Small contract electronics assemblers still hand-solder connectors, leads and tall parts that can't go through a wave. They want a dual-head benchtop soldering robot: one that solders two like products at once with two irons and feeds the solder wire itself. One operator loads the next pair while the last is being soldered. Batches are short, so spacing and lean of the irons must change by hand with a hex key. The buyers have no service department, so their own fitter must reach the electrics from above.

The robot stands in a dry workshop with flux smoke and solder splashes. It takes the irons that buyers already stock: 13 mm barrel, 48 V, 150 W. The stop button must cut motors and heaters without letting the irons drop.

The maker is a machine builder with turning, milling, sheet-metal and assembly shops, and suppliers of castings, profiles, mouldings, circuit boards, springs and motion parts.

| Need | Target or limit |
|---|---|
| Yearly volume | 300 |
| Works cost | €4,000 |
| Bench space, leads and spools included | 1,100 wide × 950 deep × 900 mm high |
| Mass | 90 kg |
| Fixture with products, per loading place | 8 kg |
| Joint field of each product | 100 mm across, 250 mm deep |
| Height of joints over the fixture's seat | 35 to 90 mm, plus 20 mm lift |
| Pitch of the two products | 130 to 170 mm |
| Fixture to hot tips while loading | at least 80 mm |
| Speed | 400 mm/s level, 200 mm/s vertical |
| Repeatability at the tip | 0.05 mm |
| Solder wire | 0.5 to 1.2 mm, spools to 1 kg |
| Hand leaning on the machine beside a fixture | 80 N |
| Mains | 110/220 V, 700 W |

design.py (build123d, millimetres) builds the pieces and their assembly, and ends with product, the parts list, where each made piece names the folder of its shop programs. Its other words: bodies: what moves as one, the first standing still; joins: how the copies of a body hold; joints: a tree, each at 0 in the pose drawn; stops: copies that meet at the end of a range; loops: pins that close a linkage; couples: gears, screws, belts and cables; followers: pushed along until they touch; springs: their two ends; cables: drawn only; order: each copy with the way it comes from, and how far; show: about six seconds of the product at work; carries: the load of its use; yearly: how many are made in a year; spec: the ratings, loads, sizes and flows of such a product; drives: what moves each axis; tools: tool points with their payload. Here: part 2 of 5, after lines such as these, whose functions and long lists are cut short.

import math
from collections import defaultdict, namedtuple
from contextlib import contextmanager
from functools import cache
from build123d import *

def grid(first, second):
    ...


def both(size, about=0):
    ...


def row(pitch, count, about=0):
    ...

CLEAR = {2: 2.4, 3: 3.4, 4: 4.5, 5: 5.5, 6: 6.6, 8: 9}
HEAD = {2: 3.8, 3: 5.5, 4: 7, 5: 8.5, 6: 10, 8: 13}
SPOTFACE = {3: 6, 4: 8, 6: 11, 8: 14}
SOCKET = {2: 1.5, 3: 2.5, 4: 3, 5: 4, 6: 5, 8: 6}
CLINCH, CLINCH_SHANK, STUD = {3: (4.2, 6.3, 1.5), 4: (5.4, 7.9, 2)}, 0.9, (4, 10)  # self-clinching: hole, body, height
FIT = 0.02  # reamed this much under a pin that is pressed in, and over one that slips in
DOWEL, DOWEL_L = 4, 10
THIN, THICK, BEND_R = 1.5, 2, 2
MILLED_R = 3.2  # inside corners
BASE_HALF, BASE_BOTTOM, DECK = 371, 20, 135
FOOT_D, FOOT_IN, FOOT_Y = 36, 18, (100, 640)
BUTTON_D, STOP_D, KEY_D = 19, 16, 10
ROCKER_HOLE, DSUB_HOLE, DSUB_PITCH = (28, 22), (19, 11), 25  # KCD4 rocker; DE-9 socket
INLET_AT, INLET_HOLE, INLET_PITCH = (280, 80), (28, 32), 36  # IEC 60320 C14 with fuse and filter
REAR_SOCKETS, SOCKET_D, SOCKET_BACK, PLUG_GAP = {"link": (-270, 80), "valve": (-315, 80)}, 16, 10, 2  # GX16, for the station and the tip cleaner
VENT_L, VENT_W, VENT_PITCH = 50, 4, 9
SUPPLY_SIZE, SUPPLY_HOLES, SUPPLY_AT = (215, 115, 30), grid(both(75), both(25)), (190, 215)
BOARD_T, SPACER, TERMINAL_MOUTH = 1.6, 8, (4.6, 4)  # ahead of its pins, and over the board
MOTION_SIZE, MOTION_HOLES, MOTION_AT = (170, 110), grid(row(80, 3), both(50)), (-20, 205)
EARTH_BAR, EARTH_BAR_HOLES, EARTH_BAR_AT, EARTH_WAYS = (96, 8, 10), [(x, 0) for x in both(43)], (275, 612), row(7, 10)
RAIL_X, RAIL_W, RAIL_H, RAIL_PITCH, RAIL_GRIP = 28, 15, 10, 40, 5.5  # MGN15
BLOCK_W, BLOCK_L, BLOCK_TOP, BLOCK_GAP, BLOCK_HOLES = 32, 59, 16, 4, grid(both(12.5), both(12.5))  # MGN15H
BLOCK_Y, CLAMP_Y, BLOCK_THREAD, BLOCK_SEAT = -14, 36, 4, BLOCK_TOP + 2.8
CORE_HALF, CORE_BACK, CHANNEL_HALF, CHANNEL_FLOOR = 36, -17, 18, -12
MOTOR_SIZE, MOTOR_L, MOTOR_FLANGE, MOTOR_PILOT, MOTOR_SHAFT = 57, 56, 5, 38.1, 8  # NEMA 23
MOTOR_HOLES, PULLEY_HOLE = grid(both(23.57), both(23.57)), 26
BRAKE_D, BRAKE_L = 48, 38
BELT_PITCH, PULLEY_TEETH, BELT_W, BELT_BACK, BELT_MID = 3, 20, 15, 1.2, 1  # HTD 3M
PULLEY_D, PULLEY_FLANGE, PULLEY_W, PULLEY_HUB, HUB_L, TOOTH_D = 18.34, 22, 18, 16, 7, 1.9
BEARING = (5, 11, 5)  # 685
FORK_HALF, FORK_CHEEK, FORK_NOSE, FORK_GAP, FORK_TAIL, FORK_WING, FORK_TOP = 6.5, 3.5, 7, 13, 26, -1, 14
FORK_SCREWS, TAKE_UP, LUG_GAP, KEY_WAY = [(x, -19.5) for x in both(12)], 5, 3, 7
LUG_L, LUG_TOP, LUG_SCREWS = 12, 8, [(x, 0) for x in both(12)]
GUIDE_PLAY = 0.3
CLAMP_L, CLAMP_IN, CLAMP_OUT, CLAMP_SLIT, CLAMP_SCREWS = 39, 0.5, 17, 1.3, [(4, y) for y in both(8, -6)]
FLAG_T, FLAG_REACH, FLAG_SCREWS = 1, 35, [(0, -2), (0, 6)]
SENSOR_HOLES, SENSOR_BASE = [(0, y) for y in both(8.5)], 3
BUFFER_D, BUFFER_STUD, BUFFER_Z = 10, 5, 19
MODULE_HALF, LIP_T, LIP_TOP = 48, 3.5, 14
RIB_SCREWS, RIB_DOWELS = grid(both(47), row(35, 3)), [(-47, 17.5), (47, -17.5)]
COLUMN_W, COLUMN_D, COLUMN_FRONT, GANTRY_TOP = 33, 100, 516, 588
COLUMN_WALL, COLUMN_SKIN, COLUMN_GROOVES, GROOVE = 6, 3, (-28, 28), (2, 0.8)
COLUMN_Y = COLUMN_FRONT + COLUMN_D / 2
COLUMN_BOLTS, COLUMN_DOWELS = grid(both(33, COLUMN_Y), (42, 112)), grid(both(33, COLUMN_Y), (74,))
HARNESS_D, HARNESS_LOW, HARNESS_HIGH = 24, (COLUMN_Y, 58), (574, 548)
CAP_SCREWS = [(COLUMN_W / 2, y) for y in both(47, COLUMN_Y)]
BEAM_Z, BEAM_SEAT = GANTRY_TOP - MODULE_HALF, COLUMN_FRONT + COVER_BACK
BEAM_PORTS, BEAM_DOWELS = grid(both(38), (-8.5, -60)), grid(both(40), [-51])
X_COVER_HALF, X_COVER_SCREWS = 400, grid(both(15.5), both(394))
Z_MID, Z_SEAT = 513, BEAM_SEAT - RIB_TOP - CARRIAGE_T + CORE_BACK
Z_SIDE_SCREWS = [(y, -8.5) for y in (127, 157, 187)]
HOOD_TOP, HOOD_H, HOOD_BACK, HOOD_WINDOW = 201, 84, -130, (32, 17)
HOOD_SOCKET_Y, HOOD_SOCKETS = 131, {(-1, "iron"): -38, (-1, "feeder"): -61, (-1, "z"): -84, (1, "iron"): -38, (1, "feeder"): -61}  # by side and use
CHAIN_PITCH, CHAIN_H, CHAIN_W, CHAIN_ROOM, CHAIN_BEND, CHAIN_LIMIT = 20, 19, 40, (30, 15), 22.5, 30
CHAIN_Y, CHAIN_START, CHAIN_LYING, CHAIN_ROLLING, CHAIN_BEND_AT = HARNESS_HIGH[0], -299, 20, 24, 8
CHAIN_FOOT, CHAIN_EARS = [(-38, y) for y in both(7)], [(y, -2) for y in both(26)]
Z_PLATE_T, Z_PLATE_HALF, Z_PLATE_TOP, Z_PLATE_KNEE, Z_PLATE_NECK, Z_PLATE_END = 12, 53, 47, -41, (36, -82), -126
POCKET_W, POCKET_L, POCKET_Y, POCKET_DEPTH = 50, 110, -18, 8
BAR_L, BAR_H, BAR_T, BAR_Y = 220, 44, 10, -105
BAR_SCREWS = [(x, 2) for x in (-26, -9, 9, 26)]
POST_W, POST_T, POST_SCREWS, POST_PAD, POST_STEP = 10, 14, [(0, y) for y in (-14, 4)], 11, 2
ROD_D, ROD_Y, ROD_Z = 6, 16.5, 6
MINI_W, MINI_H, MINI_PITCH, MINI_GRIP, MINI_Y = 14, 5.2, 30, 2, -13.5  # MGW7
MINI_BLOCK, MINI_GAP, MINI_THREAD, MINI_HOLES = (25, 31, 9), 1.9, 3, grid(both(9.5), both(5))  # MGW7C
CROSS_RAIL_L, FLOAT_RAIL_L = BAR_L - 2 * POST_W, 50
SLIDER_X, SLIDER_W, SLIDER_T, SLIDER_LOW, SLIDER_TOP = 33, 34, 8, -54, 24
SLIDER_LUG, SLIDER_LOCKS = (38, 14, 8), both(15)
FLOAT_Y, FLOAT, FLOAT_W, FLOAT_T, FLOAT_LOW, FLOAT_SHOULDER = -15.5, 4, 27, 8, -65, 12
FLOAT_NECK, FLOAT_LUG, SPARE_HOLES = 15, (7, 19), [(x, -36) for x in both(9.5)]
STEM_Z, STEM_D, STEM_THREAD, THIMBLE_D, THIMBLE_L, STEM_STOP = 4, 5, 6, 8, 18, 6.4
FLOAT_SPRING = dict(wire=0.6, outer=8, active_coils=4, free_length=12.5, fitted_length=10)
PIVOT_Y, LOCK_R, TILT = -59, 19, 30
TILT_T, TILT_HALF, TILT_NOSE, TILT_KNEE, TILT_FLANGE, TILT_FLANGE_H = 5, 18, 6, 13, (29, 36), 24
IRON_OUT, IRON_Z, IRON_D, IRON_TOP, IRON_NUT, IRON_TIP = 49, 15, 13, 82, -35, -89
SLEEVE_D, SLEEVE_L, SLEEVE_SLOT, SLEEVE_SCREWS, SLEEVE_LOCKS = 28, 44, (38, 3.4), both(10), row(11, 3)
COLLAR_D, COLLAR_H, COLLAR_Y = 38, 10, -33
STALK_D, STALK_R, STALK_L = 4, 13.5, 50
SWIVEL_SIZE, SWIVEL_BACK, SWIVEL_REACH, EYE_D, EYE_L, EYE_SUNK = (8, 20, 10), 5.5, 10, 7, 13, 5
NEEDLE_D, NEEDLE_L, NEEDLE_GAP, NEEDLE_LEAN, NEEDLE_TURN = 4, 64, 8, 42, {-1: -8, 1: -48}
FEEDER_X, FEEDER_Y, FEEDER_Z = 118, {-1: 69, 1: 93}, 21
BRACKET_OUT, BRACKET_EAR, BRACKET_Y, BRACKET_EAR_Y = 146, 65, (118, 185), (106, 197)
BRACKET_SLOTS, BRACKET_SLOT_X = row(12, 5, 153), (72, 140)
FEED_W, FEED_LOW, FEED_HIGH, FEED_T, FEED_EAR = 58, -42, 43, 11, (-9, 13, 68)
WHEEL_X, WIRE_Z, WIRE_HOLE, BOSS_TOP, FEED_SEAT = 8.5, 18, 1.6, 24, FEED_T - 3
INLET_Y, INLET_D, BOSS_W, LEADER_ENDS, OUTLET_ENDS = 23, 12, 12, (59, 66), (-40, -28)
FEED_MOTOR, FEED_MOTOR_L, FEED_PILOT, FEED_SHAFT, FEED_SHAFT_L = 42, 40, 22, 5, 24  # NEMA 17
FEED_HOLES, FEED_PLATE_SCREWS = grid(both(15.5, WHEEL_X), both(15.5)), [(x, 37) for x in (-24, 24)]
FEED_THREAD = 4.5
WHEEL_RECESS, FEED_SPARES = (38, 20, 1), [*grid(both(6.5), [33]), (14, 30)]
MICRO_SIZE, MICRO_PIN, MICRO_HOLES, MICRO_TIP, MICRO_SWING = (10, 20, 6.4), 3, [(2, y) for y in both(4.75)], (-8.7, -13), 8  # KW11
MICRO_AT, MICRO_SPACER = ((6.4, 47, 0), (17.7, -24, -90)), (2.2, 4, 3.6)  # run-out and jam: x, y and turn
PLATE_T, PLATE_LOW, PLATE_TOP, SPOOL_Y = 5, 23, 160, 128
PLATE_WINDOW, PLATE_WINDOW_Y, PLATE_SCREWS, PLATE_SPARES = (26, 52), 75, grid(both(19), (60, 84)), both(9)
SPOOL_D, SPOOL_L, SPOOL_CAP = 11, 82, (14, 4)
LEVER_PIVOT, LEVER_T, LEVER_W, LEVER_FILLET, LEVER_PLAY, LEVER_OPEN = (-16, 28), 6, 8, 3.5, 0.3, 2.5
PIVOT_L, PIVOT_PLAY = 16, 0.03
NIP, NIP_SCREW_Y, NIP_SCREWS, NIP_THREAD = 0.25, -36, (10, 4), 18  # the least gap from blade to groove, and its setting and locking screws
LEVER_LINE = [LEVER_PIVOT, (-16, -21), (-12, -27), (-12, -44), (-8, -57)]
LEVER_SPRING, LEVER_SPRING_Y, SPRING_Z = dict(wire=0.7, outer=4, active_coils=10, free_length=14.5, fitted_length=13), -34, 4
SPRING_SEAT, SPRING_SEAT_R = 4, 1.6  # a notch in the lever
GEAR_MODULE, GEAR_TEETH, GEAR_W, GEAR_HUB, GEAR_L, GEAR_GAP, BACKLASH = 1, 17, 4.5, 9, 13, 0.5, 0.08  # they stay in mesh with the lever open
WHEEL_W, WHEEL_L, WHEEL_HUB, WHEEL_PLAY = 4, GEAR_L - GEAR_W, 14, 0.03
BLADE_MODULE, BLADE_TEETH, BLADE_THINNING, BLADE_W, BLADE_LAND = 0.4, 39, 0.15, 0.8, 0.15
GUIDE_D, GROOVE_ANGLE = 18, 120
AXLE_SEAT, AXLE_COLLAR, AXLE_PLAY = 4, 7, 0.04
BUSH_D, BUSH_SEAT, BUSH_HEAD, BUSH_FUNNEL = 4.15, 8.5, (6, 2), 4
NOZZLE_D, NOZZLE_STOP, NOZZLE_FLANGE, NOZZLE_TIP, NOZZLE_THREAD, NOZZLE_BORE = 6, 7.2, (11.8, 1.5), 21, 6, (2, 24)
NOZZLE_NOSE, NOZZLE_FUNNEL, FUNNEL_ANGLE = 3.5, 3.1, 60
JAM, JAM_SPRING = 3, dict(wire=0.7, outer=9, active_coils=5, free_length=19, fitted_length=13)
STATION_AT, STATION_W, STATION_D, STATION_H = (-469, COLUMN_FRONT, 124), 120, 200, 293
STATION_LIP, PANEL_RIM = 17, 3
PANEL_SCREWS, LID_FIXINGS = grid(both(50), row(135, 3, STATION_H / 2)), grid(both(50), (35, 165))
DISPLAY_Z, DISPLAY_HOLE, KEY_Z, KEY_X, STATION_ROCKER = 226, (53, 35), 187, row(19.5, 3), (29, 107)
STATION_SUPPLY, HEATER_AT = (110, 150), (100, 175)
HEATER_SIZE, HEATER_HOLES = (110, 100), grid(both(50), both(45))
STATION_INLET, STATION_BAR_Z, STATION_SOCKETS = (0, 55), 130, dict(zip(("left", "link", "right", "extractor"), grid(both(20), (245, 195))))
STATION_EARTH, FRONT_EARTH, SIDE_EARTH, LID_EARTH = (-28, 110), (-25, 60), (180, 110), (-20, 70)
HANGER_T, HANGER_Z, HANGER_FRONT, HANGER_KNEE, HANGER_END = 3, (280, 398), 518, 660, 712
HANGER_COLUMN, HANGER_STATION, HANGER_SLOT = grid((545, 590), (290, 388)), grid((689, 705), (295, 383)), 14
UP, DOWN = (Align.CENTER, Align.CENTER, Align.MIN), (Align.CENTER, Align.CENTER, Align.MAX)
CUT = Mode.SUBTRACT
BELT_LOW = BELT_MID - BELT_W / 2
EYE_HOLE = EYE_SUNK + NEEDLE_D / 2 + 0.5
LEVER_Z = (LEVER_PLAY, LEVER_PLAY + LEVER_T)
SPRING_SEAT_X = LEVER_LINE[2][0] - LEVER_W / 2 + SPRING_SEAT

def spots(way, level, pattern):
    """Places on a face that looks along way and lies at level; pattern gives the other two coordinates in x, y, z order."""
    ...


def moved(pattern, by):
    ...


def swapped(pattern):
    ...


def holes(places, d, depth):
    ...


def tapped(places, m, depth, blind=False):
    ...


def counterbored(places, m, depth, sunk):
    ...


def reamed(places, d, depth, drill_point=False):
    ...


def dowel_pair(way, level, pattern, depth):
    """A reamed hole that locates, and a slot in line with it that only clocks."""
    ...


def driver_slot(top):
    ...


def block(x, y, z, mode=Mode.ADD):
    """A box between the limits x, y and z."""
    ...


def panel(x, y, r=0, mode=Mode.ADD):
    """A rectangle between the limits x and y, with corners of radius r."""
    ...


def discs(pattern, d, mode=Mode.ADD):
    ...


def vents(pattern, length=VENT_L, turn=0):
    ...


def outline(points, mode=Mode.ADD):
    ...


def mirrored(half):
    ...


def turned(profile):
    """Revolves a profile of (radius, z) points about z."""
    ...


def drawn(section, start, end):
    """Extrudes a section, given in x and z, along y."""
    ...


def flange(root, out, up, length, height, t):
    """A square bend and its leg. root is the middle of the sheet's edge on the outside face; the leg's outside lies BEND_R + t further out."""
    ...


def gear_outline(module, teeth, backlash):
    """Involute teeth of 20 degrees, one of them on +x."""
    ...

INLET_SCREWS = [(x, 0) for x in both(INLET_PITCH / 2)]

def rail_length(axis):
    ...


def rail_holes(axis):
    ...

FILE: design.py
def chain_pins(x=0):
    """The headings of the rolling links and their pins in x and z, with the carriage moved by x."""
    swept = lambda u: (max(u, 0) ** 2 - max(u - 180 / CHAIN_BEND, 0) ** 2) / 2
    headings = [CHAIN_BEND * (swept(u + 1) - swept(u)) for u in (k - CHAIN_BEND_AT - x / (2 * CHAIN_PITCH) for k in range(CHAIN_ROLLING))]
    pins = [(CHAIN_START + CHAIN_LYING * CHAIN_PITCH, GANTRY_TOP + CHAIN_H / 2)]
    for a in map(math.radians, headings):
        pins.append((pins[-1][0] + CHAIN_PITCH * math.cos(a), pins[-1][1] + CHAIN_PITCH * math.sin(a)))
    return headings, pins


CHAIN_END = chain_pins()[1][-1]
CHAIN_ON_HOOD = (CHAIN_END[1] - Z_MID, Z_SEAT - CHAIN_Y)
CHAIN_EAR_SCREWS = moved([(-z, y) for y, z in CHAIN_EARS], CHAIN_ON_HOOD)
ON_HOOD = {(side, use): spots("+x" if side > 0 else "-x", side * (MODULE_HALF + THIN), [(HOOD_SOCKET_Y, z)])[0] for (side, use), z in HOOD_SOCKETS.items()}


def make_z_hood():
    """Covers the Z motor and is open below. It takes the end of the chain, and the harness ends in its sockets; its window is wider than the chain's room"""
    half, rear, top = MODULE_HALF - BEND_R, HOOD_BACK + BEND_R + THIN, HOOD_TOP
    with BuildPart() as hood:
        block(both(half), (top - THIN, top), (rear, CORE_BACK - 0.5))
        for way, side in (("-x", -1), ("+x", 1)):
            flange((side * half, top, (rear + CORE_BACK + 1.5) / 2), way, "-y", CORE_BACK - rear - 2.5, HOOD_H, THIN)
            block((side * MODULE_HALF, side * (MODULE_HALF + THIN)), (top - HOOD_H, top - 6), (CORE_BACK - 1, 0))
        flange((0, top, rear), "-z", "-y", 2 * half - 4, HOOD_H, THIN)
        holes(spots("+x", MODULE_HALF + THIN, Z_SIDE_SCREWS), CLEAR[4], 2 * (MODULE_HALF + THIN))
        holes(spots("+x", MODULE_HALF + THIN, CHAIN_EAR_SCREWS), CLINCH[3][0], THIN)
        holes(ON_HOOD.values(), SOCKET_D + 0.2, THIN)
        with BuildSketch(Plane.YZ.offset(MODULE_HALF)):
            with Locations(CHAIN_ON_HOOD):
                RectangleRounded(*HOOD_WINDOW[::-1], 2)
        extrude(amount=THIN, mode=CUT)
        with BuildSketch(Plane.XY.offset(HOOD_BACK)):
            with Locations(*grid([0], row(VENT_PITCH, 6, top - HOOD_H / 2))):
                SlotOverall(VENT_L, VENT_W)
        extrude(amount=THIN, mode=CUT)
    return hood.part


def make_idler_fork():
    """Slides in the belt channel, drawn by the tension screw and locked by two screws in slots"""
    half = CHANNEL_HALF - GUIDE_PLAY
    with BuildPart() as fork:
        block(both(FORK_HALF), (-FORK_TAIL, FORK_NOSE), (CHANNEL_FLOOR, FORK_TOP))
        block(both(half), (-FORK_TAIL, -FORK_GAP), (CHANNEL_FLOOR, FORK_WING))
        block(both(half), (-FORK_GAP, FORK_NOSE), (CHANNEL_FLOOR + FORK_CHEEK, FORK_TOP - FORK_CHEEK), CUT)
        with BuildSketch(Plane.XY.offset(FORK_WING)):
            with Locations(*FORK_SCREWS):
                SlotCenterToCenter(TAKE_UP, CLEAR[4], rotation=90)
        extrude(amount=CHANNEL_FLOOR - FORK_WING, mode=CUT)
        reamed(spots("+z", FORK_TOP, [(0, 0)]), BEARING[0] - FIT, FORK_TOP - CHANNEL_FLOOR)
        tapped(spots("-y", -FORK_TAIL, [(0, BELT_MID)]), 4, FORK_TAIL - FORK_GAP)
    return fork.part


def make_tension_lug():
    with BuildPart() as lug:
        block(both(CHANNEL_HALF - 0.5), both(LUG_L / 2), (CHANNEL_FLOOR, FORK_WING))
        block(both(FORK_HALF), both(LUG_L / 2), (CHANNEL_FLOOR, LUG_TOP))
        holes(spots("+z", FORK_WING, LUG_SCREWS), CLEAR[4], FORK_WING - CHANNEL_FLOOR)
        holes(spots("-y", -LUG_L / 2, [(0, BELT_MID)]), CLEAR[4], LUG_L)
    return lug.part


CLAMP_TEETH = grid([PULLEY_D / 2 - 0.4], row(BELT_PITCH, CLAMP_L // BELT_PITCH))


def make_belt_clamp():
    """Both ends of the belt go edgewise into its slit, six teeth each in the grooves"""
    with BuildPart() as clamp:
        block((CLAMP_IN, CLAMP_OUT), both(CLAMP_L / 2), (BELT_LOW, BLOCK_TOP))
        holes(spots("-z", BELT_LOW, CLAMP_TEETH), TOOTH_D, BELT_W + 0.5)
        block((PULLEY_D / 2, PULLEY_D / 2 + CLAMP_SLIT), both(CLAMP_L), (BELT_LOW, BELT_LOW + BELT_W + 0.5), CUT)
        tapped(spots("+z", BLOCK_TOP, CLAMP_SCREWS), 3, 6, blind=True)
        tapped(spots("-x", CLAMP_IN, FLAG_SCREWS), 3, 4, blind=True)
    return clamp.part


def make_home_flag():
    """Drawn in the axis's y and z"""
    with BuildPart() as flag:
        with BuildSketch() as face:
            outline([(-5, -6), (FLAG_REACH, -6), (FLAG_REACH, 3), (8, 3), (5, 10), (-5, 10)])
            fillet(face.vertices(), 1)
            discs(FLAG_SCREWS, CLEAR[3], CUT)
        extrude(amount=FLAG_T)
    return flag.part


# ======== Gantry columns


def column_section():
    with BuildSketch() as section:
        panel((0, COLUMN_W), both(COLUMN_D / 2, COLUMN_Y), 1)
        panel((COLUMN_WALL, COLUMN_W - COLUMN_SKIN), both(COLUMN_D / 2 - COLUMN_WALL, COLUMN_Y), 2, CUT)
        for x, y in grid((0, COLUMN_W), COLUMN_GROOVES):
            panel(both(GROOVE[1], x), both(GROOVE[0] / 2, COLUMN_Y + y), mode=CUT)
    return section.sketch


BEAM_BOLTS, BEAM_PINS = ([(BEAM_SEAT - z, BEAM_Z - x) for x, z in pattern] for pattern in (BEAM_PORTS, BEAM_DOWELS))
COLUMN_TOP = GANTRY_TOP - THICK


def make_column(side):
    """x = 0 is the inner face. Bolts go in through the outer skin and bear on the inner wall; it is dowelled to the side rail and to the beam."""
    with BuildPart() as column:
        extrude(Plane.XY.offset(BASE_BOTTOM) * column_section(), COLUMN_TOP - BASE_BOTTOM)
        for m, pattern in ((8, COLUMN_BOLTS), (6, BEAM_BOLTS)):
            holes(spots("+x", COLUMN_W, pattern), SPOTFACE[m], COLUMN_SKIN)
            holes(spots("-x", 0, pattern), CLEAR[m], COLUMN_WALL)
        for pattern in (COLUMN_DOWELS, BEAM_PINS):
            dowel_pair("-x", 0, pattern, COLUMN_WALL)
        holes(spots("-x", 0, [HARNESS_LOW, HARNESS_HIGH]), HARNESS_D + 4, COLUMN_WALL)
        tapped(spots("-y", COLUMN_FRONT, [(y - BASE_HALF, BEAM_Z + x) for x, y in X_COVER_SCREWS if y > 0]), 4, COLUMN_WALL)
        tapped(spots("+z", COLUMN_TOP, CAP_SCREWS), 3, 7, blind=True)
        if side < 0:
            tapped(spots("-x", 0, HANGER_COLUMN), 4, COLUMN_WALL)
            mirror(about=Plane.YZ, mode=Mode.REPLACE)
    return column.part


def make_column_cap():
    with BuildPart() as cap:
        with BuildSketch():
            RectangleRounded(COLUMN_W, COLUMN_D, 1)
            discs(moved(CAP_SCREWS, (-COLUMN_W / 2, -COLUMN_Y)), CLEAR[3], CUT)
        extrude(amount=THICK)
    return cap.part


# ======== Head


def make_z_plate():
    with BuildPart() as plate:
        with BuildSketch() as face:
            outline(mirrored([(Z_PLATE_NECK[0], Z_PLATE_END), Z_PLATE_NECK, (Z_PLATE_HALF, Z_PLATE_KNEE), (Z_PLATE_HALF, Z_PLATE_TOP)]))
            fillet([v for v in face.vertices() if Z_PLATE_END < v.Y < Z_PLATE_TOP], 10)
        extrude(amount=Z_PLATE_T)
        with BuildSketch(Plane.XY.offset(Z_PLATE_T)):
            with Locations((0, POCKET_Y)):
                SlotOverall(POCKET_L, POCKET_W, rotation=90)
        extrude(amount=-POCKET_DEPTH, mode=CUT)
        counterbored(spots("+z", Z_PLATE_T, RIB_SCREWS), 4, Z_PLATE_T, 8)
        counterbored(spots("-z", 0, moved(BAR_SCREWS, (0, BAR_Y))), 4, Z_PLATE_T, 4.5)
        reamed(spots("-z", 0, RIB_DOWELS), DOWEL + FIT, 6)
    return plate.part


POST_X = both((BAR_L - POST_W) / 2)
BAR_POST_SCREWS = [p for x in POST_X for p in moved(POST_SCREWS, (x, 0))]


def mini_holes(length):
    return row(MINI_PITCH, (length - 10) // MINI_PITCH + 1)


def make_crossbar():
    """z = 0 is its front, on which the rail and the posts stand."""
    with BuildPart() as bar:
        Box(BAR_L, BAR_H, BAR_T, align=DOWN)
        tapped(spots("+z", 0, BAR_SCREWS), 4, BAR_T)
        tapped(spots("+z", 0, grid(mini_holes(CROSS_RAIL_L), [MINI_Y])), 3, BAR_T)
        counterbored(spots("-z", -BAR_T, BAR_POST_SCREWS), 3, BAR_T, 4)
    return bar.part


def make_rod_post():
    with BuildPart() as post:
        Box(POST_W, BAR_H, POST_T, align=UP)
        block(both(POST_W), both(BAR_H / 2 - POST_PAD), (POST_T - POST_STEP, POST_T), CUT)
        reamed(spots("+x", POST_W / 2, [(ROD_Y, ROD_Z)]), ROD_D + FIT, POST_W)
        tapped(spots("+z", POST_T, [(0, ROD_Y)]), 3, POST_T - ROD_Z)
        tapped(spots("-z", 0, POST_SCREWS), 3, 7, blind=True)
    return post.part


def make_lock_rod():
    with BuildPart() as rod:
        Cylinder(ROD_D / 2, BAR_L)
    return rod.part


SLIDER_BACK = MINI_BLOCK[2]
SLIDER_FRONT = SLIDER_BACK + SLIDER_T
SLIDER_SCREWS = moved(swapped(MINI_HOLES), (0, MINI_Y))
FLOAT_BACK = SLIDER_FRONT + MINI_BLOCK[2]
FLOAT_FRONT = FLOAT_BACK + FLOAT_T
STEM_AT = (0, SLIDER_FRONT - STEM_Z)


def make_slider():
    """Rides on the cross rail, locks on the rod by two set screws, and carries the float rail."""
    width, height, depth = SLIDER_LUG
    with BuildPart() as slider:
        with BuildSketch(Plane.XY.offset(SLIDER_BACK)) as face:
            outline(mirrored([(SLIDER_W / 2, SLIDER_LOW), (SLIDER_W / 2, SLIDER_TOP - height - 5), (width / 2, SLIDER_TOP - height), (width / 2, SLIDER_TOP)]))
            fillet(face.vertices().group_by(Axis.Y)[1], 6)
        extrude(amount=SLIDER_T)
        block(both(width / 2), (SLIDER_TOP - height, SLIDER_TOP), (SLIDER_BACK - depth, SLIDER_BACK))
        holes(spots("+x", width / 2, [(ROD_Y, ROD_Z)]), ROD_D + 0.2, width)
        tapped(spots("+z", SLIDER_FRONT, grid(SLIDER_LOCKS, [ROD_Y])), 3, SLIDER_FRONT - ROD_Z)
        counterbored(spots("+z", SLIDER_FRONT, SLIDER_SCREWS), 3, SLIDER_T, 4.5)
        tapped(spots("+z", SLIDER_FRONT, grid([0], [FLOAT_Y + y for y in mini_holes(FLOAT_RAIL_L)])), 3, SLIDER_T)
        tapped(spots("+y", SLIDER_TOP, [STEM_AT]), 4, STEM_THREAD + 1, blind=True)
    return slider.part


TILT_SCREWS = grid(both(LOCK_R / 2), [PIVOT_Y])


def make_float_plate():
    """Hangs on the slider by its lug, and lifts against the spring when the tip lands."""
    lug_h, lug_l = FLOAT_LUG
    with BuildPart() as plate:
        with BuildSketch(Plane.XY.offset(FLOAT_BACK)) as face:
            panel(both(FLOAT_W / 2), (FLOAT_LOW, FLOAT_SHOULDER))
            panel(both(FLOAT_NECK / 2), (0, SLIDER_TOP + lug_h))
            fillet(face.vertices().group_by(Axis.X)[0] + face.vertices().group_by(Axis.X)[-1], 2)
            fillet([v for v in face.vertices() if abs(v.X) < FLOAT_NECK / 2 + 0.1 and v.Y < SLIDER_TOP], MILLED_R)
        extrude(amount=FLOAT_T)
        block(both(FLOAT_NECK / 2), (SLIDER_TOP, SLIDER_TOP + lug_h), (FLOAT_BACK - lug_l, FLOAT_BACK))
        holes(spots("+y", SLIDER_TOP + lug_h, [STEM_AT]), STEM_D + 0.3, lug_h)
        counterbored(spots("+z", FLOAT_FRONT, moved(MINI_HOLES, (0, FLOAT_Y))), 3, FLOAT_T, 2.5)
        tapped(spots("+z", FLOAT_FRONT, SPARE_HOLES), 3, FLOAT_T)
        tapped(spots("+z", FLOAT_FRONT, TILT_SCREWS), 4, FLOAT_T)
    return plate.part


THIMBLE_LOW = FLOAT_LUG[0] + FLOAT_SPRING["fitted_length"]
THIMBLE = [(0, -STEM_THREAD), (1.5, -STEM_THREAD), (2, 0.5 - STEM_THREAD), (2, -1.5), (1.5, -1.5), (1.5, 0), (STEM_D / 2, 0), (STEM_D / 2, FLOAT_LUG[0] + FLOAT),
           (STEM_STOP / 2, FLOAT_LUG[0] + FLOAT), (STEM_STOP / 2, THIMBLE_LOW), (THIMBLE_D / 2, THIMBLE_LOW), (THIMBLE_D / 2, THIMBLE_LOW + THIMBLE_L - 0.6),
           (THIMBLE_D / 2 - 0.6, THIMBLE_LOW + THIMBLE_L), (0, THIMBLE_LOW + THIMBLE_L)]


def make_thimble():
    """Screws into the slider, backs the float spring and ends the float's stroke on its shoulder."""
    with BuildPart() as thimble:
        turned(THIMBLE)
        driver_slot(THIMBLE_LOW + THIMBLE_L)
    return thimble.part


def coil(spring):
    with BuildPart() as tube:
        Cylinder(spring["outer"] / 2, spring["fitted_length"], align=UP)
        Cylinder(spring["outer"] / 2 - spring["wire"], spring["fitted_length"], align=UP, mode=CUT)
    return tube.part


def make_float_spring():
    return coil(FLOAT_SPRING)


def make_tilt_plate():
    """Turns about its origin; the iron lies toward +x."""
    with BuildPart() as plate:
        with BuildSketch() as face:
            outline([(-TILT_NOSE, -5), (TILT_KNEE, -TILT_HALF), (TILT_FLANGE[1], -TILT_HALF), (TILT_FLANGE[1], TILT_HALF), (TILT_KNEE, TILT_HALF), (-TILT_NOSE, 5)])
            fillet([v for v in face.vertices() if v.X < TILT_FLANGE[0]], 4)
            SlotArc(Edge.make_circle(LOCK_R, start_angle=-TILT, end_angle=TILT), CLEAR[4], mode=CUT)
        extrude(amount=TILT_T)
        block(TILT_FLANGE, both(TILT_HALF), (0, TILT_FLANGE_H))
        holes(spots("+z", TILT_T, [(0, 0)]), 4.2, TILT_T)
        holes(spots("-x", TILT_FLANGE[0], grid(SLEEVE_SCREWS, [IRON_Z])), CLEAR[3], TILT_FLANGE[1] - TILT_FLANGE[0])
    return plate.part


def bush(bore, d, length, edge=0.5):
    """The profile of a bush on z = 0, with its four edges broken."""
    r, out = bore / 2, d / 2
    return [(r + edge, 0), (out - edge, 0), (out, edge), (out, length - edge), (out - edge, length), (r + edge, length), (r, length - edge), (r, edge)]


SLEEVE = bush(IRON_D + 0.05, SLEEVE_D, SLEEVE_L)
SLEEVE_FLAT = IRON_OUT - TILT_FLANGE[1]


def make_iron_sleeve():
    """Three screws hold the iron at any depth; the flat on -x lies on the tilt plate, and the slot lets heat out."""
    with BuildPart() as sleeve:
        turned(SLEEVE)
        block((-SLEEVE_D, -SLEEVE_FLAT), both(SLEEVE_D), (0, SLEEVE_L), CUT)
        with BuildSketch(Plane.XZ):
            with Locations((0, SLEEVE_L / 2)):
                SlotOverall(*SLEEVE_SLOT, rotation=90)
        extrude(amount=SLEEVE_D, mode=CUT)
        tapped(spots("+x", SLEEVE_D / 2, grid([0], [SLEEVE_L / 2 + z for z in SLEEVE_LOCKS])), 3, SLEEVE_D / 2)
        tapped(spots("-x", -SLEEVE_FLAT, grid([0], [SLEEVE_L / 2 + z for z in SLEEVE_SCREWS])), 3, SLEEVE_FLAT)
    return sleeve.part


COLLAR = bush(IRON_D + 0.1, COLLAR_D, COLLAR_H, 0.8)


def make_collar():
    """Sits on the iron's barrel by two screws and holds the needle's stalk by a third."""
    with BuildPart() as collar:
        turned(COLLAR)
        holes(spots("+z", COLLAR_H, [(0, -STALK_R)]), STALK_D + 0.1, COLLAR_H)
        for way, x in zip(("-x", "+x"), both(COLLAR_D / 2)):
            tapped(spots(way, x, [(0, COLLAR_H / 2)]), 3, COLLAR_D / 2 - IRON_D / 4)
        tapped(spots("-y", -COLLAR_D / 2, [(0, COLLAR_H / 2)]), 3, COLLAR_D / 2 - STALK_R)
    return collar.part


def make_stalk():
    with BuildPart() as stalk:
        Cylinder(STALK_D / 2, STALK_L, align=DOWN)
    return stalk.part


def make_swivel():
    """Slides and turns on the stalk, which passes through its origin; the eye turns in its -x face."""
    width, length, height = SWIVEL_SIZE
    with BuildPart() as swivel:
        with BuildSketch(Plane.XY.offset(-height / 2)):
            panel((-width / 2, SWIVEL_BACK), (width / 2 - length, width / 2), 1)
        extrude(amount=height)
        holes(spots("+z", height / 2, [(0, 0)]), STALK_D + 0.1, height)
        holes(spots("-x", -width / 2, [(-SWIVEL_REACH, 0)]), EYE_D + 0.1, EYE_SUNK)
        holes(spots("-x", -width / 2, [(-SWIVEL_REACH, 0)]), CLEAR[3], width / 2 + SWIVEL_BACK)
        tapped(spots("+x", SWIVEL_BACK, [(0, 0)]), 3, SWIVEL_BACK)
    return swivel.part


EYE = [(0, 0), (EYE_D / 2 - 0.3, 0), (EYE_D / 2, 0.3), (EYE_D / 2, EYE_L - 0.5), (EYE_D / 2 - 0.5, EYE_L), (0, EYE_L)]


def make_needle_eye():
    """One screw draws it into the swivel and fixes the lean; the other locks the needle."""
    with BuildPart() as eye:
        turned(EYE)
        holes(spots("+x", EYE_D / 2, [(0, EYE_HOLE)]), NEEDLE_D + 0.05, EYE_D)
        tapped(spots("-z", 0, [(0, 0)]), 3, EYE_L)
    return eye.part


# ======== Wire feeders


def make_feeder_bracket(side):
    """In the Z housing's coordinates. The feeder is set across in the slots, and in height by the choice of slots."""
    root, face = MODULE_HALF + THIN, FEEDER_Z - PLATE_T
    bend, low, high = root + BEND_R + THICK, *BRACKET_EAR_Y
    with BuildPart() as bracket:
        with BuildSketch(Plane.XY.offset(face)) as web:
            outline([(bend, low), (BRACKET_EAR, low), (BRACKET_EAR + 20, BRACKET_Y[0]), (BRACKET_OUT, BRACKET_Y[0]), (BRACKET_OUT, BRACKET_Y[1]),
                     (BRACKET_EAR, BRACKET_Y[1]), (BRACKET_EAR, high), (bend, high)])
            fillet([v for v in web.vertices() if v.X > bend + 1], 2)
            with Locations(*grid([sum(BRACKET_SLOT_X) / 2], BRACKET_SLOTS)):
                SlotOverall(BRACKET_SLOT_X[1] - BRACKET_SLOT_X[0], CLEAR[4], mode=CUT)
        extrude(amount=-THICK)
        flange((bend, (low + high) / 2, face), "-x", "-z", high - low, face - CORE_BACK, THICK)
        holes(spots("+x", root + THICK, Z_SIDE_SCREWS), CLEAR[4], THICK)
        if side < 0:
            mirror(about=Plane.YZ, mode=Mode.REPLACE)
    return bracket.part


def make_feeder_plate():
    """Carries the spool and the feed block, and is the rear bearing of the lever's pin."""
    with BuildPart() as plate:
        with BuildSketch():
            panel(both(FEED_W / 2), (PLATE_LOW, PLATE_TOP - FEED_W / 2))
            discs([(0, PLATE_TOP - FEED_W / 2)], FEED_W)
            with Locations((0, PLATE_WINDOW_Y)):
                RectangleRounded(*PLATE_WINDOW, 3, mode=CUT)
            discs(PLATE_SCREWS + grid(PLATE_SPARES, [SPOOL_Y]), CLEAR[4], CUT)
            discs([(0, SPOOL_Y)], CLEAR[5], CUT)
        extrude(amount=-PLATE_T)
        tapped(spots("+z", 0, FEED_PLATE_SCREWS), 3, PLATE_T)
        reamed(spots("+z", 0, [LEVER_PIVOT]), DOWEL + PIVOT_PLAY, PLATE_T)
    return plate.part


SPOOL_PIN = [(0, 0), (SPOOL_D / 2 - 0.3, 0), (SPOOL_D / 2, 0.3), (SPOOL_D / 2, SPOOL_L - 0.8), (SPOOL_D / 2 - 0.8, SPOOL_L), (0, SPOOL_L)]
SPOOL_KEEPER = bush(CLEAR[4], *SPOOL_CAP)


def make_spool_pin():
    with BuildPart() as pin:
        turned(SPOOL_PIN)
        tapped(spots("-z", 0, [(0, 0)]), 5, 11, blind=True)
        tapped(spots("+z", SPOOL_L, [(0, 0)]), 4, 10, blind=True)
    return pin.part


def make_spool_keeper():
    with BuildPart() as keeper:
        turned(SPOOL_KEEPER)
    return keeper.part


def make_feed_lever():
    """Carries the guide wheel; its tail is pushed aside to thread the wire. Its pin is pressed in, and turns in the block before it and in the plate behind it."""
    with BuildPart() as lever:
        with BuildSketch(Plane.XY.offset(LEVER_Z[0])):
            for a, b in [*zip(LEVER_LINE, LEVER_LINE[1:]), ((LEVER_PIVOT[0], 0), (-WHEEL_X, 0))]:
                SlotCenterPoint(((a[0] + b[0]) / 2, (a[1] + b[1]) / 2), b, LEVER_W + 2 * LEVER_FILLET)
            offset(amount=-LEVER_FILLET)
            panel((SPRING_SEAT_X - LEVER_W, SPRING_SEAT_X), both(LEVER_SPRING["outer"] / 2 + SPRING_SEAT_R, LEVER_SPRING_Y), SPRING_SEAT_R, CUT)
        extrude(amount=LEVER_T)
        reamed(spots("+z", LEVER_Z[1], [LEVER_PIVOT]), DOWEL - FIT, LEVER_T)
        reamed(spots("+z", LEVER_Z[1], [(-WHEEL_X, 0)]), AXLE_SEAT - FIT, LEVER_T)
    return lever.part


MICRO_PLACES = [Pos(x, y, FEED_T + MICRO_SPACER[2]) * Rot(0, 0, turn) for x, y, turn in MICRO_AT]
MICRO_SCREWS = [tuple((place * Pos(*hole)).position)[:2] for place in MICRO_PLACES for hole in MICRO_HOLES]
LEVER_STOP = LEVER_LINE[2][0] + LEVER_W / 2
POCKET_TOP, POCKET_WALL = LEVER_Z[1] + LEVER_PLAY, LEVER_STOP + 0.3


def make_feed_block():
    """The wire runs down its front through three bosses, and holds the run-out switch's lever aside between the upper two.
    The feed lever lies in a pocket in its back, where its spring holds it against a screw that sets the blade's depth, 0.22 a turn."""
    with BuildPart() as body:
        with BuildSketch() as face:
            panel(both(FEED_W / 2), (FEED_LOW, FEED_HIGH))
            panel(FEED_EAR[:2], (0, FEED_EAR[2]))
            roots = [v for v in face.vertices() if abs(v.X) < FEED_W / 2 - 1 and v.Y < FEED_HIGH + 1]
            corners = [v for v in face.vertices() if v not in roots]
            fillet(roots, MILLED_R)
            fillet(corners, 1.5)
        extrude(amount=FEED_T)
        with BuildSketch():
            discs([(0, INLET_Y)], INLET_D)
            for ends in (LEADER_ENDS, OUTLET_ENDS):
                panel(both(BOSS_W / 2), ends, 1)
        extrude(amount=BOSS_TOP)
        with BuildSketch(Plane.XY.offset(FEED_T)):
            SlotOverall(*WHEEL_RECESS[:2])
        extrude(amount=-WHEEL_RECESS[2], mode=CUT)
        with BuildSketch() as pocket:
            outline([(-22.5, 33.5), (-11, 33.5), (-11, 6), (-3.5, 6), (-3.5, -6), (-11, -6), (-11, -19), (POCKET_WALL, -23), (POCKET_WALL, -50), (-19.5, -50), (-19.5, -29), (-22.5, -25)])
            fillet(pocket.vertices(), 2.1)
        extrude(amount=POCKET_TOP, mode=CUT)
        holes(spots("-z", 0, [(WHEEL_X, 0)]), FEED_PILOT + 0.1, 2.5)
        holes(spots("+z", FEED_T, [(WHEEL_X, 0)]), 7, FEED_T)
        holes(spots("+z", FEED_T, [(-WHEEL_X - 0.5, 0)]), AXLE_COLLAR + 2, FEED_T)
        counterbored(spots("+z", FEED_T, FEED_HOLES + FEED_PLATE_SCREWS), 3, FEED_T, FEED_T - FEED_SEAT)
        tapped(spots("+z", FEED_T, MICRO_SCREWS), 2, 7, blind=True)
        tapped(spots("+z", FEED_T, FEED_SPARES), 3, 5, blind=True)
        reamed(spots("-z", POCKET_TOP, [LEVER_PIVOT]), DOWEL + PIVOT_PLAY, FEED_T - POCKET_TOP)
        holes(spots("+y", LEADER_ENDS[1], [(0, WIRE_Z)]), BUSH_D + 0.05, LEADER_ENDS[1])
        tapped(spots("+z", BOSS_TOP, [(0, INLET_Y)]), 3, BOSS_TOP - WIRE_Z)
        holes(spots("-y", OUTLET_ENDS[0], [(0, WIRE_Z)]), NOZZLE_D + 0.1, OUTLET_ENDS[1] - OUTLET_ENDS[0])
        tapped(spots("-x", -FEED_W / 2, [(LEVER_SPRING_Y, SPRING_Z)]), 5, 10)
        holes(spots("+x", FEED_W / 2, [(NIP_SCREW_Y, SPRING_Z)]), CLEAR[3], FEED_W / 2 - LEVER_STOP - NIP_THREAD)
        tapped(spots("+x", LEVER_STOP + NIP_THREAD, [(NIP_SCREW_Y, SPRING_Z)]), 3, NIP_THREAD)
    return body.part


def make_lever_spring():
    return coil(LEVER_SPRING)


GEAR_D, HUB_R = GEAR_MODULE * (GEAR_TEETH + 2), (GEAR_HUB - WHEEL_PLAY) / 2
GEAR_BLANK = [(FEED_SHAFT / 2 + FIT / 2, 0), (GEAR_D / 2, 0), (GEAR_D / 2, GEAR_W), (HUB_R, GEAR_W), (HUB_R, GEAR_L - 0.4), (HUB_R - 0.4, GEAR_L), (FEED_SHAFT / 2 + FIT / 2, GEAR_L)]
WHEEL_SCREW = (WHEEL_W + WHEEL_L) / 2

def make_feed_gear():
    """A wheel slips onto its hub. The blade's screw passes through the cross hole onto the flat of the motor's shaft; on the mate, which runs on the lever's axle, the hole holds grease."""
    teeth = gear_outline(GEAR_MODULE, GEAR_TEETH, BACKLASH)
    with BuildPart() as gear:
        turned(GEAR_BLANK)
        extrude(teeth, GEAR_L, mode=Mode.INTERSECT)
        holes(spots("+x", HUB_R, [(0, GEAR_W + WHEEL_SCREW)]), 3.1, HUB_R)
    return gear.part


BLADE_D = BLADE_MODULE * (BLADE_TEETH + 2)
BLADE_RIM, BLADE_EDGE = both(BLADE_W / 2, WHEEL_W / 2), both(BLADE_LAND / 2, WHEEL_W / 2)
BLADE_BLANK = [(GEAR_HUB / 2, 0), (WHEEL_HUB / 2, 0), (WHEEL_HUB / 2, BLADE_RIM[0]), (BLADE_D / 2, BLADE_EDGE[0]), (BLADE_D / 2, BLADE_EDGE[1]), (WHEEL_HUB / 2, BLADE_RIM[1]),
               (WHEEL_HUB / 2, WHEEL_L), (GEAR_HUB / 2, WHEEL_L)]


def make_feed_blade():
    """Its thin rim is bevelled on both sides and toothed. The hardened points pull the wire and pierce it to the core, so that flux gas escapes; one screw frees it."""
    teeth = gear_outline(BLADE_MODULE, BLADE_TEETH, BLADE_THINNING)
    with BuildPart() as blade:
        turned(BLADE_BLANK)
        extrude(teeth, WHEEL_L, mode=Mode.INTERSECT)
        tapped(spots("+x", WHEEL_HUB / 2, [(0, WHEEL_SCREW)]), 3, WHEEL_HUB / 2)
    return blade.part


GROOVE_R = 2 * WHEEL_X - BLADE_D / 2 - NIP
GROOVE_Z = both((GUIDE_D / 2 - GROOVE_R) * math.tan(math.radians(GROOVE_ANGLE / 2)), WHEEL_W / 2)
WIRE_GROOVE = [(GUIDE_D / 2, GROOVE_Z[0]), (GROOVE_R, WHEEL_W / 2), (GUIDE_D / 2, GROOVE_Z[1])]
GUIDE_WHEEL = [(GEAR_HUB / 2, 0), (GUIDE_D / 2, 0), *WIRE_GROOVE, (GUIDE_D / 2, WHEEL_W), (WHEEL_HUB / 2, WHEEL_W), (WHEEL_HUB / 2, WHEEL_L), (GEAR_HUB / 2, WHEEL_L)]


def make_guide_wheel():
    """Its vee centres wire of any size under the blade."""
    with BuildPart() as wheel:
        turned(GUIDE_WHEEL)
        tapped(spots("+y", WHEEL_HUB / 2, [(0, WHEEL_SCREW)]), 3, WHEEL_HUB / 2)
    return wheel.part


AXLE_SHOULDER, AXLE_R = FEED_T + GEAR_GAP - 0.1, (FEED_SHAFT + FIT - AXLE_PLAY) / 2
AXLE_TOP = FEED_T + GEAR_GAP + GEAR_L + 0.1
GUIDE_AXLE = [(0, 1), (AXLE_SEAT / 2 - 0.3, 1), (AXLE_SEAT / 2, 1.5), (AXLE_SEAT / 2, LEVER_Z[1]), (AXLE_COLLAR / 2, LEVER_Z[1]), (AXLE_COLLAR / 2, AXLE_SHOULDER),
              (AXLE_R, AXLE_SHOULDER), (AXLE_R, AXLE_TOP - 0.3), (AXLE_R - 0.3, AXLE_TOP), (0, AXLE_TOP)]


def make_guide_axle():
    with BuildPart() as axle:
        turned(GUIDE_AXLE)
        tapped(spots("+z", AXLE_TOP, [(0, 0)]), 3, 7, blind=True)
    return axle.part


WIRE_BUSH = [(WIRE_HOLE / 2, -BUSH_SEAT), (BUSH_D / 2 - 0.3, -BUSH_SEAT), (BUSH_D / 2, 0.5 - BUSH_SEAT), (BUSH_D / 2, 0), (BUSH_HEAD[0] / 2, 0), (BUSH_HEAD[0] / 2, BUSH_HEAD[1]),
             (BUSH_FUNNEL / 2, BUSH_HEAD[1]), (WIRE_HOLE / 2, BUSH_HEAD[1] - (BUSH_FUNNEL - WIRE_HOLE) / 2)]


def make_wire_bush():
    with BuildPart() as guide:
        turned(WIRE_BUSH)
    return guide.part


NOZZLE_SEAT, NOZZLE_RIM = OUTLET_ENDS[0] - OUTLET_ENDS[1], (JAM_SPRING["fitted_length"], JAM_SPRING["fitted_length"] + NOZZLE_FLANGE[1])
NOZZLE_END = NOZZLE_SEAT - NOZZLE_THREAD
NOZZLE = [(0, NOZZLE_END), (2, NOZZLE_END), (2.5, NOZZLE_END + 0.5), (2.5, NOZZLE_SEAT - 1.5), (1.9, NOZZLE_SEAT - 1.5), (1.9, NOZZLE_SEAT), (NOZZLE_D / 2, NOZZLE_SEAT),
          (NOZZLE_D / 2, JAM), (NOZZLE_STOP / 2, JAM), (NOZZLE_STOP / 2, NOZZLE_RIM[0]), *((NOZZLE_FLANGE[0] / 2, z) for z in NOZZLE_RIM), (NOZZLE_NOSE / 2, NOZZLE_RIM[1]),
          (NOZZLE_NOSE / 2, NOZZLE_TIP), (0, NOZZLE_TIP)]


def make_wire_nozzle():
    """Its funnel picks the wire up under the wheels, and it carries the tube's fitting. When the wire jams, the tube draws it down against its spring, and its flange trips a switch."""
    with BuildPart() as nozzle:
        turned(NOZZLE)
        holes(spots("+z", NOZZLE_TIP, [(0, 0)]), WIRE_HOLE, NOZZLE_TIP - NOZZLE_END)
        with Locations((0, 0, NOZZLE_TIP)):
            Cone(0, NOZZLE_FUNNEL / 2, NOZZLE_FUNNEL / 2 / math.tan(math.radians(FUNNEL_ANGLE / 2)), align=DOWN, mode=CUT)
        holes(spots("-z", NOZZLE_END, [(0, 0)]), *NOZZLE_BORE)
    return nozzle.part


def make_jam_spring():
    return coil(JAM_SPRING)


# ======== Heater station

STATION_SUPPLY_SCREWS = moved(swapped(SUPPLY_HOLES), STATION_SUPPLY)
HEATER_SCREWS = moved(HEATER_HOLES, HEATER_AT)
STATION_HANGER_SCREWS = moved(HANGER_STATION, (-STATION_AT[1], -STATION_AT[2]))


def station_nuts(side):
    """Where the clinch nuts stand in a side's four lips."""
    lips = (("+y", THICK, PANEL_SCREWS), ("-y", STATION_D - THICK, PANEL_SCREWS), ("+z", 2 * THICK, LID_FIXINGS), ("-z", STATION_H - 2 * THICK, LID_FIXINGS))
    return [spots(way, level, [p for p in pattern if p[0] * side > 0]) for way, level, pattern in lips]


def make_station_side(side):
    """A tray whose lips take the panels, the lid and the floor. The right one carries the supply, the left one the board."""
    x, inward, edge = side * STATION_W / 2, "-x" if side > 0 else "+x", BEND_R + THICK
    ys, zs = (edge, STATION_D - edge), (THICK + edge, STATION_H - THICK - edge)
    with BuildPart() as tray:
        with BuildSketch(Plane.YZ.offset(x)):
            panel(ys, zs)
            discs([SIDE_EARTH], CLEAR[4], CUT)  # earth screw
            if side > 0:
                discs(STATION_SUPPLY_SCREWS, CLEAR[4], CUT)
            else:
                discs(HEATER_SCREWS, CLEAR[3], CUT)
                vents(grid(row(VENT_PITCH, 12, STATION_D / 2), [65]), turn=90)
        extrude(amount=-side * THICK)
        for y, out in zip(ys, ("-y", "+y")):
            flange((x, y, STATION_H / 2), out, inward, zs[1] - zs[0] - 2, STATION_LIP, THICK)
        for z, out in zip(zs, ("-z", "+z")):
            flange((x, STATION_D / 2, z), out, inward, ys[1] - ys[0] - 2 * STATION_LIP, STATION_LIP, THICK)
        for places in station_nuts(side):
            holes(places, CLINCH[3][0], THICK)
        if side > 0:
            holes(spots("+x", x, STATION_HANGER_SCREWS), CLINCH[4][0], THICK)
    return tray.part


def make_station_lid():
    """Top and bottom."""
    with BuildPart() as lid:
        with BuildSketch():
            panel(both(STATION_W / 2), (-THICK, STATION_D + THICK), 2)
            discs(LID_FIXINGS, CLEAR[3], CUT)
            discs([LID_EARTH], CLEAR[4], CUT)  # earth screw
            vents(grid([0], row(VENT_PITCH, 9, 130)))
        extrude(amount=THICK)
    return lid.part


def station_panel():
    panel(both(STATION_W / 2 - PANEL_RIM), (PANEL_RIM, STATION_H - PANEL_RIM), 1)
    discs(PANEL_SCREWS, CLEAR[3], CUT)


def make_station_front():
    with BuildPart() as front:
        with BuildSketch(Plane.XZ):
            station_panel()
            discs(grid(KEY_X, [KEY_Z]), KEY_D + 0.2, CUT)
            discs([FRONT_EARTH], STUD[0], CUT)  # flush earth stud
            with Locations((0, DISPLAY_Z)):
                Rectangle(*DISPLAY_HOLE, mode=CUT)
            with Locations(STATION_ROCKER):
                RectangleRounded(*ROCKER_HOLE[::-1], 1.6, mode=CUT)
        extrude(amount=THICK)
    return front.part


def make_station_back():
    with BuildPart() as back:
        with BuildSketch(Plane.XZ):
            station_panel()
            discs(STATION_SOCKETS.values(), SOCKET_D + 0.2, CUT)
            discs(moved(INLET_SCREWS, STATION_INLET), CLEAR[3], CUT)
            discs([STATION_EARTH, *moved(swapped(EARTH_BAR_HOLES), (0, STATION_BAR_Z))], CLEAR[4], CUT)
            with Locations(STATION_INLET):
                RectangleRounded(*INLET_HOLE, 1, mode=CUT)
        extrude(amount=-THICK)
    return back.part


def make_station_hanger():
    """Lies on the inside of the left column, steps across behind it and carries the station."""
    inner, outer, edge = -BASE_HALF + HANGER_T, STATION_AT[0] + STATION_W / 2, BEND_R + HANGER_T
    z, height = sum(HANGER_Z) / 2, HANGER_Z[1] - HANGER_Z[0]
    with BuildPart() as hanger:
        with BuildSketch(Plane.YZ.offset(inner)) as face:
            panel((HANGER_FRONT, HANGER_KNEE - edge), HANGER_Z)
            fillet(face.vertices().group_by(Axis.X)[0], 4)
            with Locations(*HANGER_COLUMN):
                SlotCenterToCenter(HANGER_SLOT, CLEAR[4], mode=CUT)
        extrude(amount=-HANGER_T)
        flange((inner, HANGER_KNEE - edge, z), "+y", "-x", height, inner - outer - edge, HANGER_T)
        flange((outer + edge, HANGER_KNEE - HANGER_T, z), "-x", "+y", height, HANGER_END - HANGER_KNEE + HANGER_T, HANGER_T)
        holes(spots("+x", outer + HANGER_T, HANGER_STATION), CLEAR[4], HANGER_T)
    return hanger.part


# ======== Circuit boards


def bare_board(size, pattern):
    with BuildPart() as board:
        with BuildSketch():
            Rectangle(*size)
            discs(pattern, 3.2, CUT)
        extrude(amount=BOARD_T)
    return board.part


def make_motion_board():
    return bare_board(MOTION_SIZE, MOTION_HOLES)


def make_heater_board():
    return bare_board(HEATER_SIZE, HEATER_HOLES)


# ======== Standard parts


def hex_socket(across, top, depth):
    with BuildSketch(Plane.XY.offset(top)) as key:
        RegularPolygon(across / 2, 6, major_radius=False)
    extrude(key.sketch, -depth, mode=CUT)


def shank(m, length):
    return [(0, -length), (0.38 * m, -length), (m / 2, 0.12 * m - length), (m / 2, 0)]


def hexagon(across, low, high):
    with BuildSketch(Plane.XY.offset(low)) as flats:
        RegularPolygon(across / 2, 6, major_radius=False)
    extrude(flats.sketch, high - low)


def pin_between(d, low, high, at=(0, 0), mode=Mode.ADD):
    with Locations((*at, low)):
        Cylinder(d / 2, high - low, align=UP, mode=mode)


@cache
def make_cap_screw(m, length):
    r = HEAD[m] / 2
    with BuildPart() as screw:
        turned([*shank(m, length), (r, 0), (r, 0.9 * m), (r - 0.1 * m, m), (0, m)])
        hex_socket(SOCKET[m], m, 0.55 * m)
    return screw.part


@cache
def make_button_screw(m, length):
    r, h = 0.95 * m, 0.55 * m
    with BuildPart() as screw:
        with BuildSketch(Plane.XZ):
            with BuildLine():
                Polyline((0.42 * m, h), (0, h), *shank(m, length), (r, 0), (r, 0.15 * h))
                ThreePointArc((r, 0.15 * h), (0.74 * m, 0.68 * h), (0.42 * m, h))
            make_face()
        revolve(axis=Axis.Z)
        hex_socket(0.62 * m, h, 0.6 * h)
    return screw.part


@cache
def make_set_screw(m, length):
    with BuildPart() as screw:
        turned([*shank(m, length), (0, 0)])
        hex_socket(m / 2, 0, 0.4 * m)
    return screw.part


@cache
def make_nut(d, across, high):
    with BuildPart() as nut:
        hexagon(across, 0, high)
        pin_between(d, 0, high, mode=CUT)
    return nut.part


@cache
def make_ring(bore, d, high):
    with BuildPart() as ring:
        pin_between(d, 0, high)
        pin_between(bore, 0, high, mode=CUT)
    return ring.part


@cache
def make_dowel(d, length):
    with BuildPart() as dowel:
        turned([(0, 0), (0.4 * d, 0), (d / 2, 0.1 * d), (d / 2, length - 0.1 * d), (0.4 * d, length), (0, length)])
    return dowel.part


def make_clinch_nut(m):
    shank_d, body_d, high = CLINCH[m]
    with BuildPart() as nut:
        turned([(m / 2, -CLINCH_SHANK), (shank_d / 2, -CLINCH_SHANK), (shank_d / 2, 0), (body_d / 2, 0), (body_d / 2, high), (m / 2, high)])
    return nut.part


def make_stud(m, length):
    with BuildPart() as stud:
        turned([(0, 0), *((r, -z) for r, z in shank(m, length))])
    return stud.part


# ======== Bought units


def rail(length, width, height, grip, pattern):
    with BuildPart() as bar:
        with BuildSketch() as section:
            panel(both(width / 2), (0, height))
            discs(grid(both(width / 2), [0.7 * height]), 0.22 * height, CUT)
        drawn(section.sketch, *both(length / 2))
        counterbored(spots("+z", height, grid([0], pattern)), 3, height, height - grip)
    return bar.part


def make_rail(axis):
    return rail(rail_length(axis), RAIL_W, RAIL_H, RAIL_GRIP, [y - BLOCK_Y for y in rail_holes(axis)])


def make_mini_rail(length):
    return rail(length, MINI_W, MINI_H, MINI_GRIP, mini_holes(length))


def ball_block(size, gap, rail_size, pattern, depth):
    (width, length, top), (rail_w, rail_h) = size, rail_size
    with BuildPart() as carriage:
        with BuildSketch() as section:
            panel(both(width / 2), (gap, top), 0.5)
            panel(both(rail_w / 2 + 0.05), (0, rail_h + 0.3), mode=CUT)
            discs(grid(both(rail_w / 2), [0.7 * rail_h]), 0.22 * rail_h - 0.06)
        drawn(section.sketch, *both(length / 2))
        for y in both(0.43 * length):
            block(both(width), both(0.07 * length, y), (top - 0.4, top), CUT)
        tapped(spots("+z", top, pattern), 3, depth)
    return carriage.part


def make_block():
    return ball_block((BLOCK_W, BLOCK_L, BLOCK_TOP), BLOCK_GAP, (RAIL_W, RAIL_H), BLOCK_HOLES, BLOCK_THREAD)


def make_mini_block():
    return ball_block(MINI_BLOCK, MINI_GAP, (MINI_W, MINI_H), MINI_HOLES, MINI_THREAD)


def make_buffer(height):
    with BuildPart() as buffer:
        turned([*shank(3, BUFFER_STUD), (BUFFER_D / 2, 0), (BUFFER_D / 2, height - 1), (BUFFER_D / 2 - 1, height), (0, height)])
    return buffer.part


ROTOR_D, FEED_ROTOR_D, END_BELL, SHAFT_FLAT = 30, 22, 9, 0.5


@cache
def make_stator():
    """57 mm stepper, face on z = 0."""
    with BuildPart() as stator:
        with BuildSketch():
            RectangleRounded(MOTOR_SIZE, MOTOR_SIZE, 4)
        extrude(amount=-MOTOR_L)
        with BuildSketch(Plane.XY.offset(-MOTOR_FLANGE)):
            with Locations(*grid(both(MOTOR_SIZE / 2), both(MOTOR_SIZE / 2))):
                RectangleRounded(19, 19, 4.5)
        extrude(amount=-MOTOR_L, mode=CUT)
        pin_between(MOTOR_PILOT, 0, 1.6)
        holes(spots("+z", 0, MOTOR_HOLES), 5, MOTOR_FLANGE)
        pin_between(ROTOR_D + 0.5, END_BELL - MOTOR_L - 0.1, 0.1 - END_BELL, mode=CUT)
        pin_between(MOTOR_SHAFT + 0.05, -MOTOR_L, 2, mode=CUT)
    return stator.part


def rotor(d, length, shaft, reach, flat_from):
    with BuildPart() as part:
        pin_between(shaft, -length + 1, reach)
        pin_between(d, END_BELL - length, -END_BELL)
        block((shaft / 2 - SHAFT_FLAT, shaft), both(shaft), (flat_from, reach), CUT)
    return part.part


@cache
def make_rotor():
    return rotor(ROTOR_D, MOTOR_L, MOTOR_SHAFT, 21, 3)


def make_brake():
    """Power-off brake on the tail of the Z motor"""
    with BuildPart() as brake:
        turned([(0, -MOTOR_L), (BRAKE_D / 2, -MOTOR_L), (BRAKE_D / 2, 2 - MOTOR_L - BRAKE_L), (BRAKE_D / 2 - 2, -MOTOR_L - BRAKE_L), (0, -MOTOR_L - BRAKE_L)])
    return brake.part


def make_feed_stator():
    with BuildPart() as stator:
        with BuildSketch() as face:
            Rectangle(FEED_MOTOR, FEED_MOTOR)
            chamfer(face.vertices(), 4)
        extrude(amount=-FEED_MOTOR_L)
        pin_between(FEED_PILOT, 0, 2)
        tapped(spots("+z", 0, moved(FEED_HOLES, (-WHEEL_X, 0))), 3, FEED_THREAD)
        pin_between(FEED_ROTOR_D + 0.5, END_BELL - FEED_MOTOR_L - 0.1, 0.1 - END_BELL, mode=CUT)
        pin_between(FEED_SHAFT + 0.05, -FEED_MOTOR_L, 2, mode=CUT)
    return stator.part


def make_feed_rotor():
    return rotor(FEED_ROTOR_D, FEED_MOTOR_L, FEED_SHAFT, FEED_SHAFT_L, 9)


def toothed_wheel():
    """Between two flanges, about z = 0."""
    pin_between(PULLEY_FLANGE, *both(PULLEY_W / 2))
    with BuildSketch() as gaps:
        Circle(PULLEY_FLANGE)
        Circle(PULLEY_D / 2, mode=CUT)
        with PolarLocations(PULLEY_D / 2 - 0.4, PULLEY_TEETH):
            Circle(TOOTH_D / 2)
    extrude(gaps.sketch, PULLEY_W / 2 - 1, both=True, mode=CUT)


HUB_SCREW_Z = -(PULLEY_W + HUB_L) / 2


def make_pulley():
    with BuildPart() as pulley:
        toothed_wheel()
        pin_between(PULLEY_HUB, -PULLEY_W / 2 - HUB_L, -PULLEY_W / 2)
        pin_between(MOTOR_SHAFT + FIT, -PULLEY_W, PULLEY_W, mode=CUT)
        for way in ("+x", "+y"):
            tapped(spots(way, PULLEY_HUB / 2, [(0, HUB_SCREW_Z)]), 4, PULLEY_HUB / 2)
    return pulley.part


def make_idler():
    with BuildPart() as idler:
        toothed_wheel()
        pin_between(BEARING[1] - 1.5, -PULLEY_W, PULLEY_W, mode=CUT)
        for way, z in zip(("-z", "+z"), both(PULLEY_W / 2)):
            holes(spots(way, z, [(0, 0)]), BEARING[1] - FIT / 2, BEARING[2])
    return idler.part


def make_belt(axis):
    with BuildPart() as belt:
        with BuildSketch(Plane.XY.offset(BELT_LOW)):
            with Locations((0, (axis.motor + axis.idler) / 2)):
                SlotCenterToCenter(axis.motor - axis.idler, PULLEY_D + 2 * BELT_BACK, rotation=90)
                SlotCenterToCenter(axis.motor - axis.idler, PULLEY_D, rotation=90, mode=CUT)
        extrude(amount=BELT_W)
    return belt.part


def make_home_switch():
    with BuildPart() as switch:
        block(both(6.5), both(12), (0, SENSOR_BASE))
        for x in both(4.5):
            block(both(2, x), both(3.2), (0, 16))
        holes(spots("+z", SENSOR_BASE, SENSOR_HOLES), 3.2, SENSOR_BASE)
    return switch.part


def make_foot():
    with BuildPart() as foot:
        turned([(0, 12), (4, 12), (4, 0), (FOOT_D / 2, 0), (FOOT_D / 2, 4 - BASE_BOTTOM), (FOOT_D / 2 - 4, -BASE_BOTTOM), (0, -BASE_BOTTOM)])
    return foot.part


def make_station_foot():
    with BuildPart() as foot:
        turned([(0, 0), (6, 0), (5, -6), (0, -6)])
    return foot.part


def make_push_button():
    r = BUTTON_D / 2
    with BuildPart() as button:
        turned([(0, -30), (r - 1.5, -30), (r - 1.5, -16), (r, -16), (r, 0), (r + 1.5, 0), (r + 1.5, 0.8), (r, 1.8), (7.4, 1.8), (7.4, 0.8), (7, 0.8), (7, 2), (0, 2)])
    return button.part


def make_stop_switch():
    r = STOP_D / 2
    with BuildPart() as switch:
        turned([(0, -32), (r - 0.5, -32), (r - 0.5, -13), (r, -13), (r, 0), (12, 0), (12, 7), (0, 7)])
    return switch.part
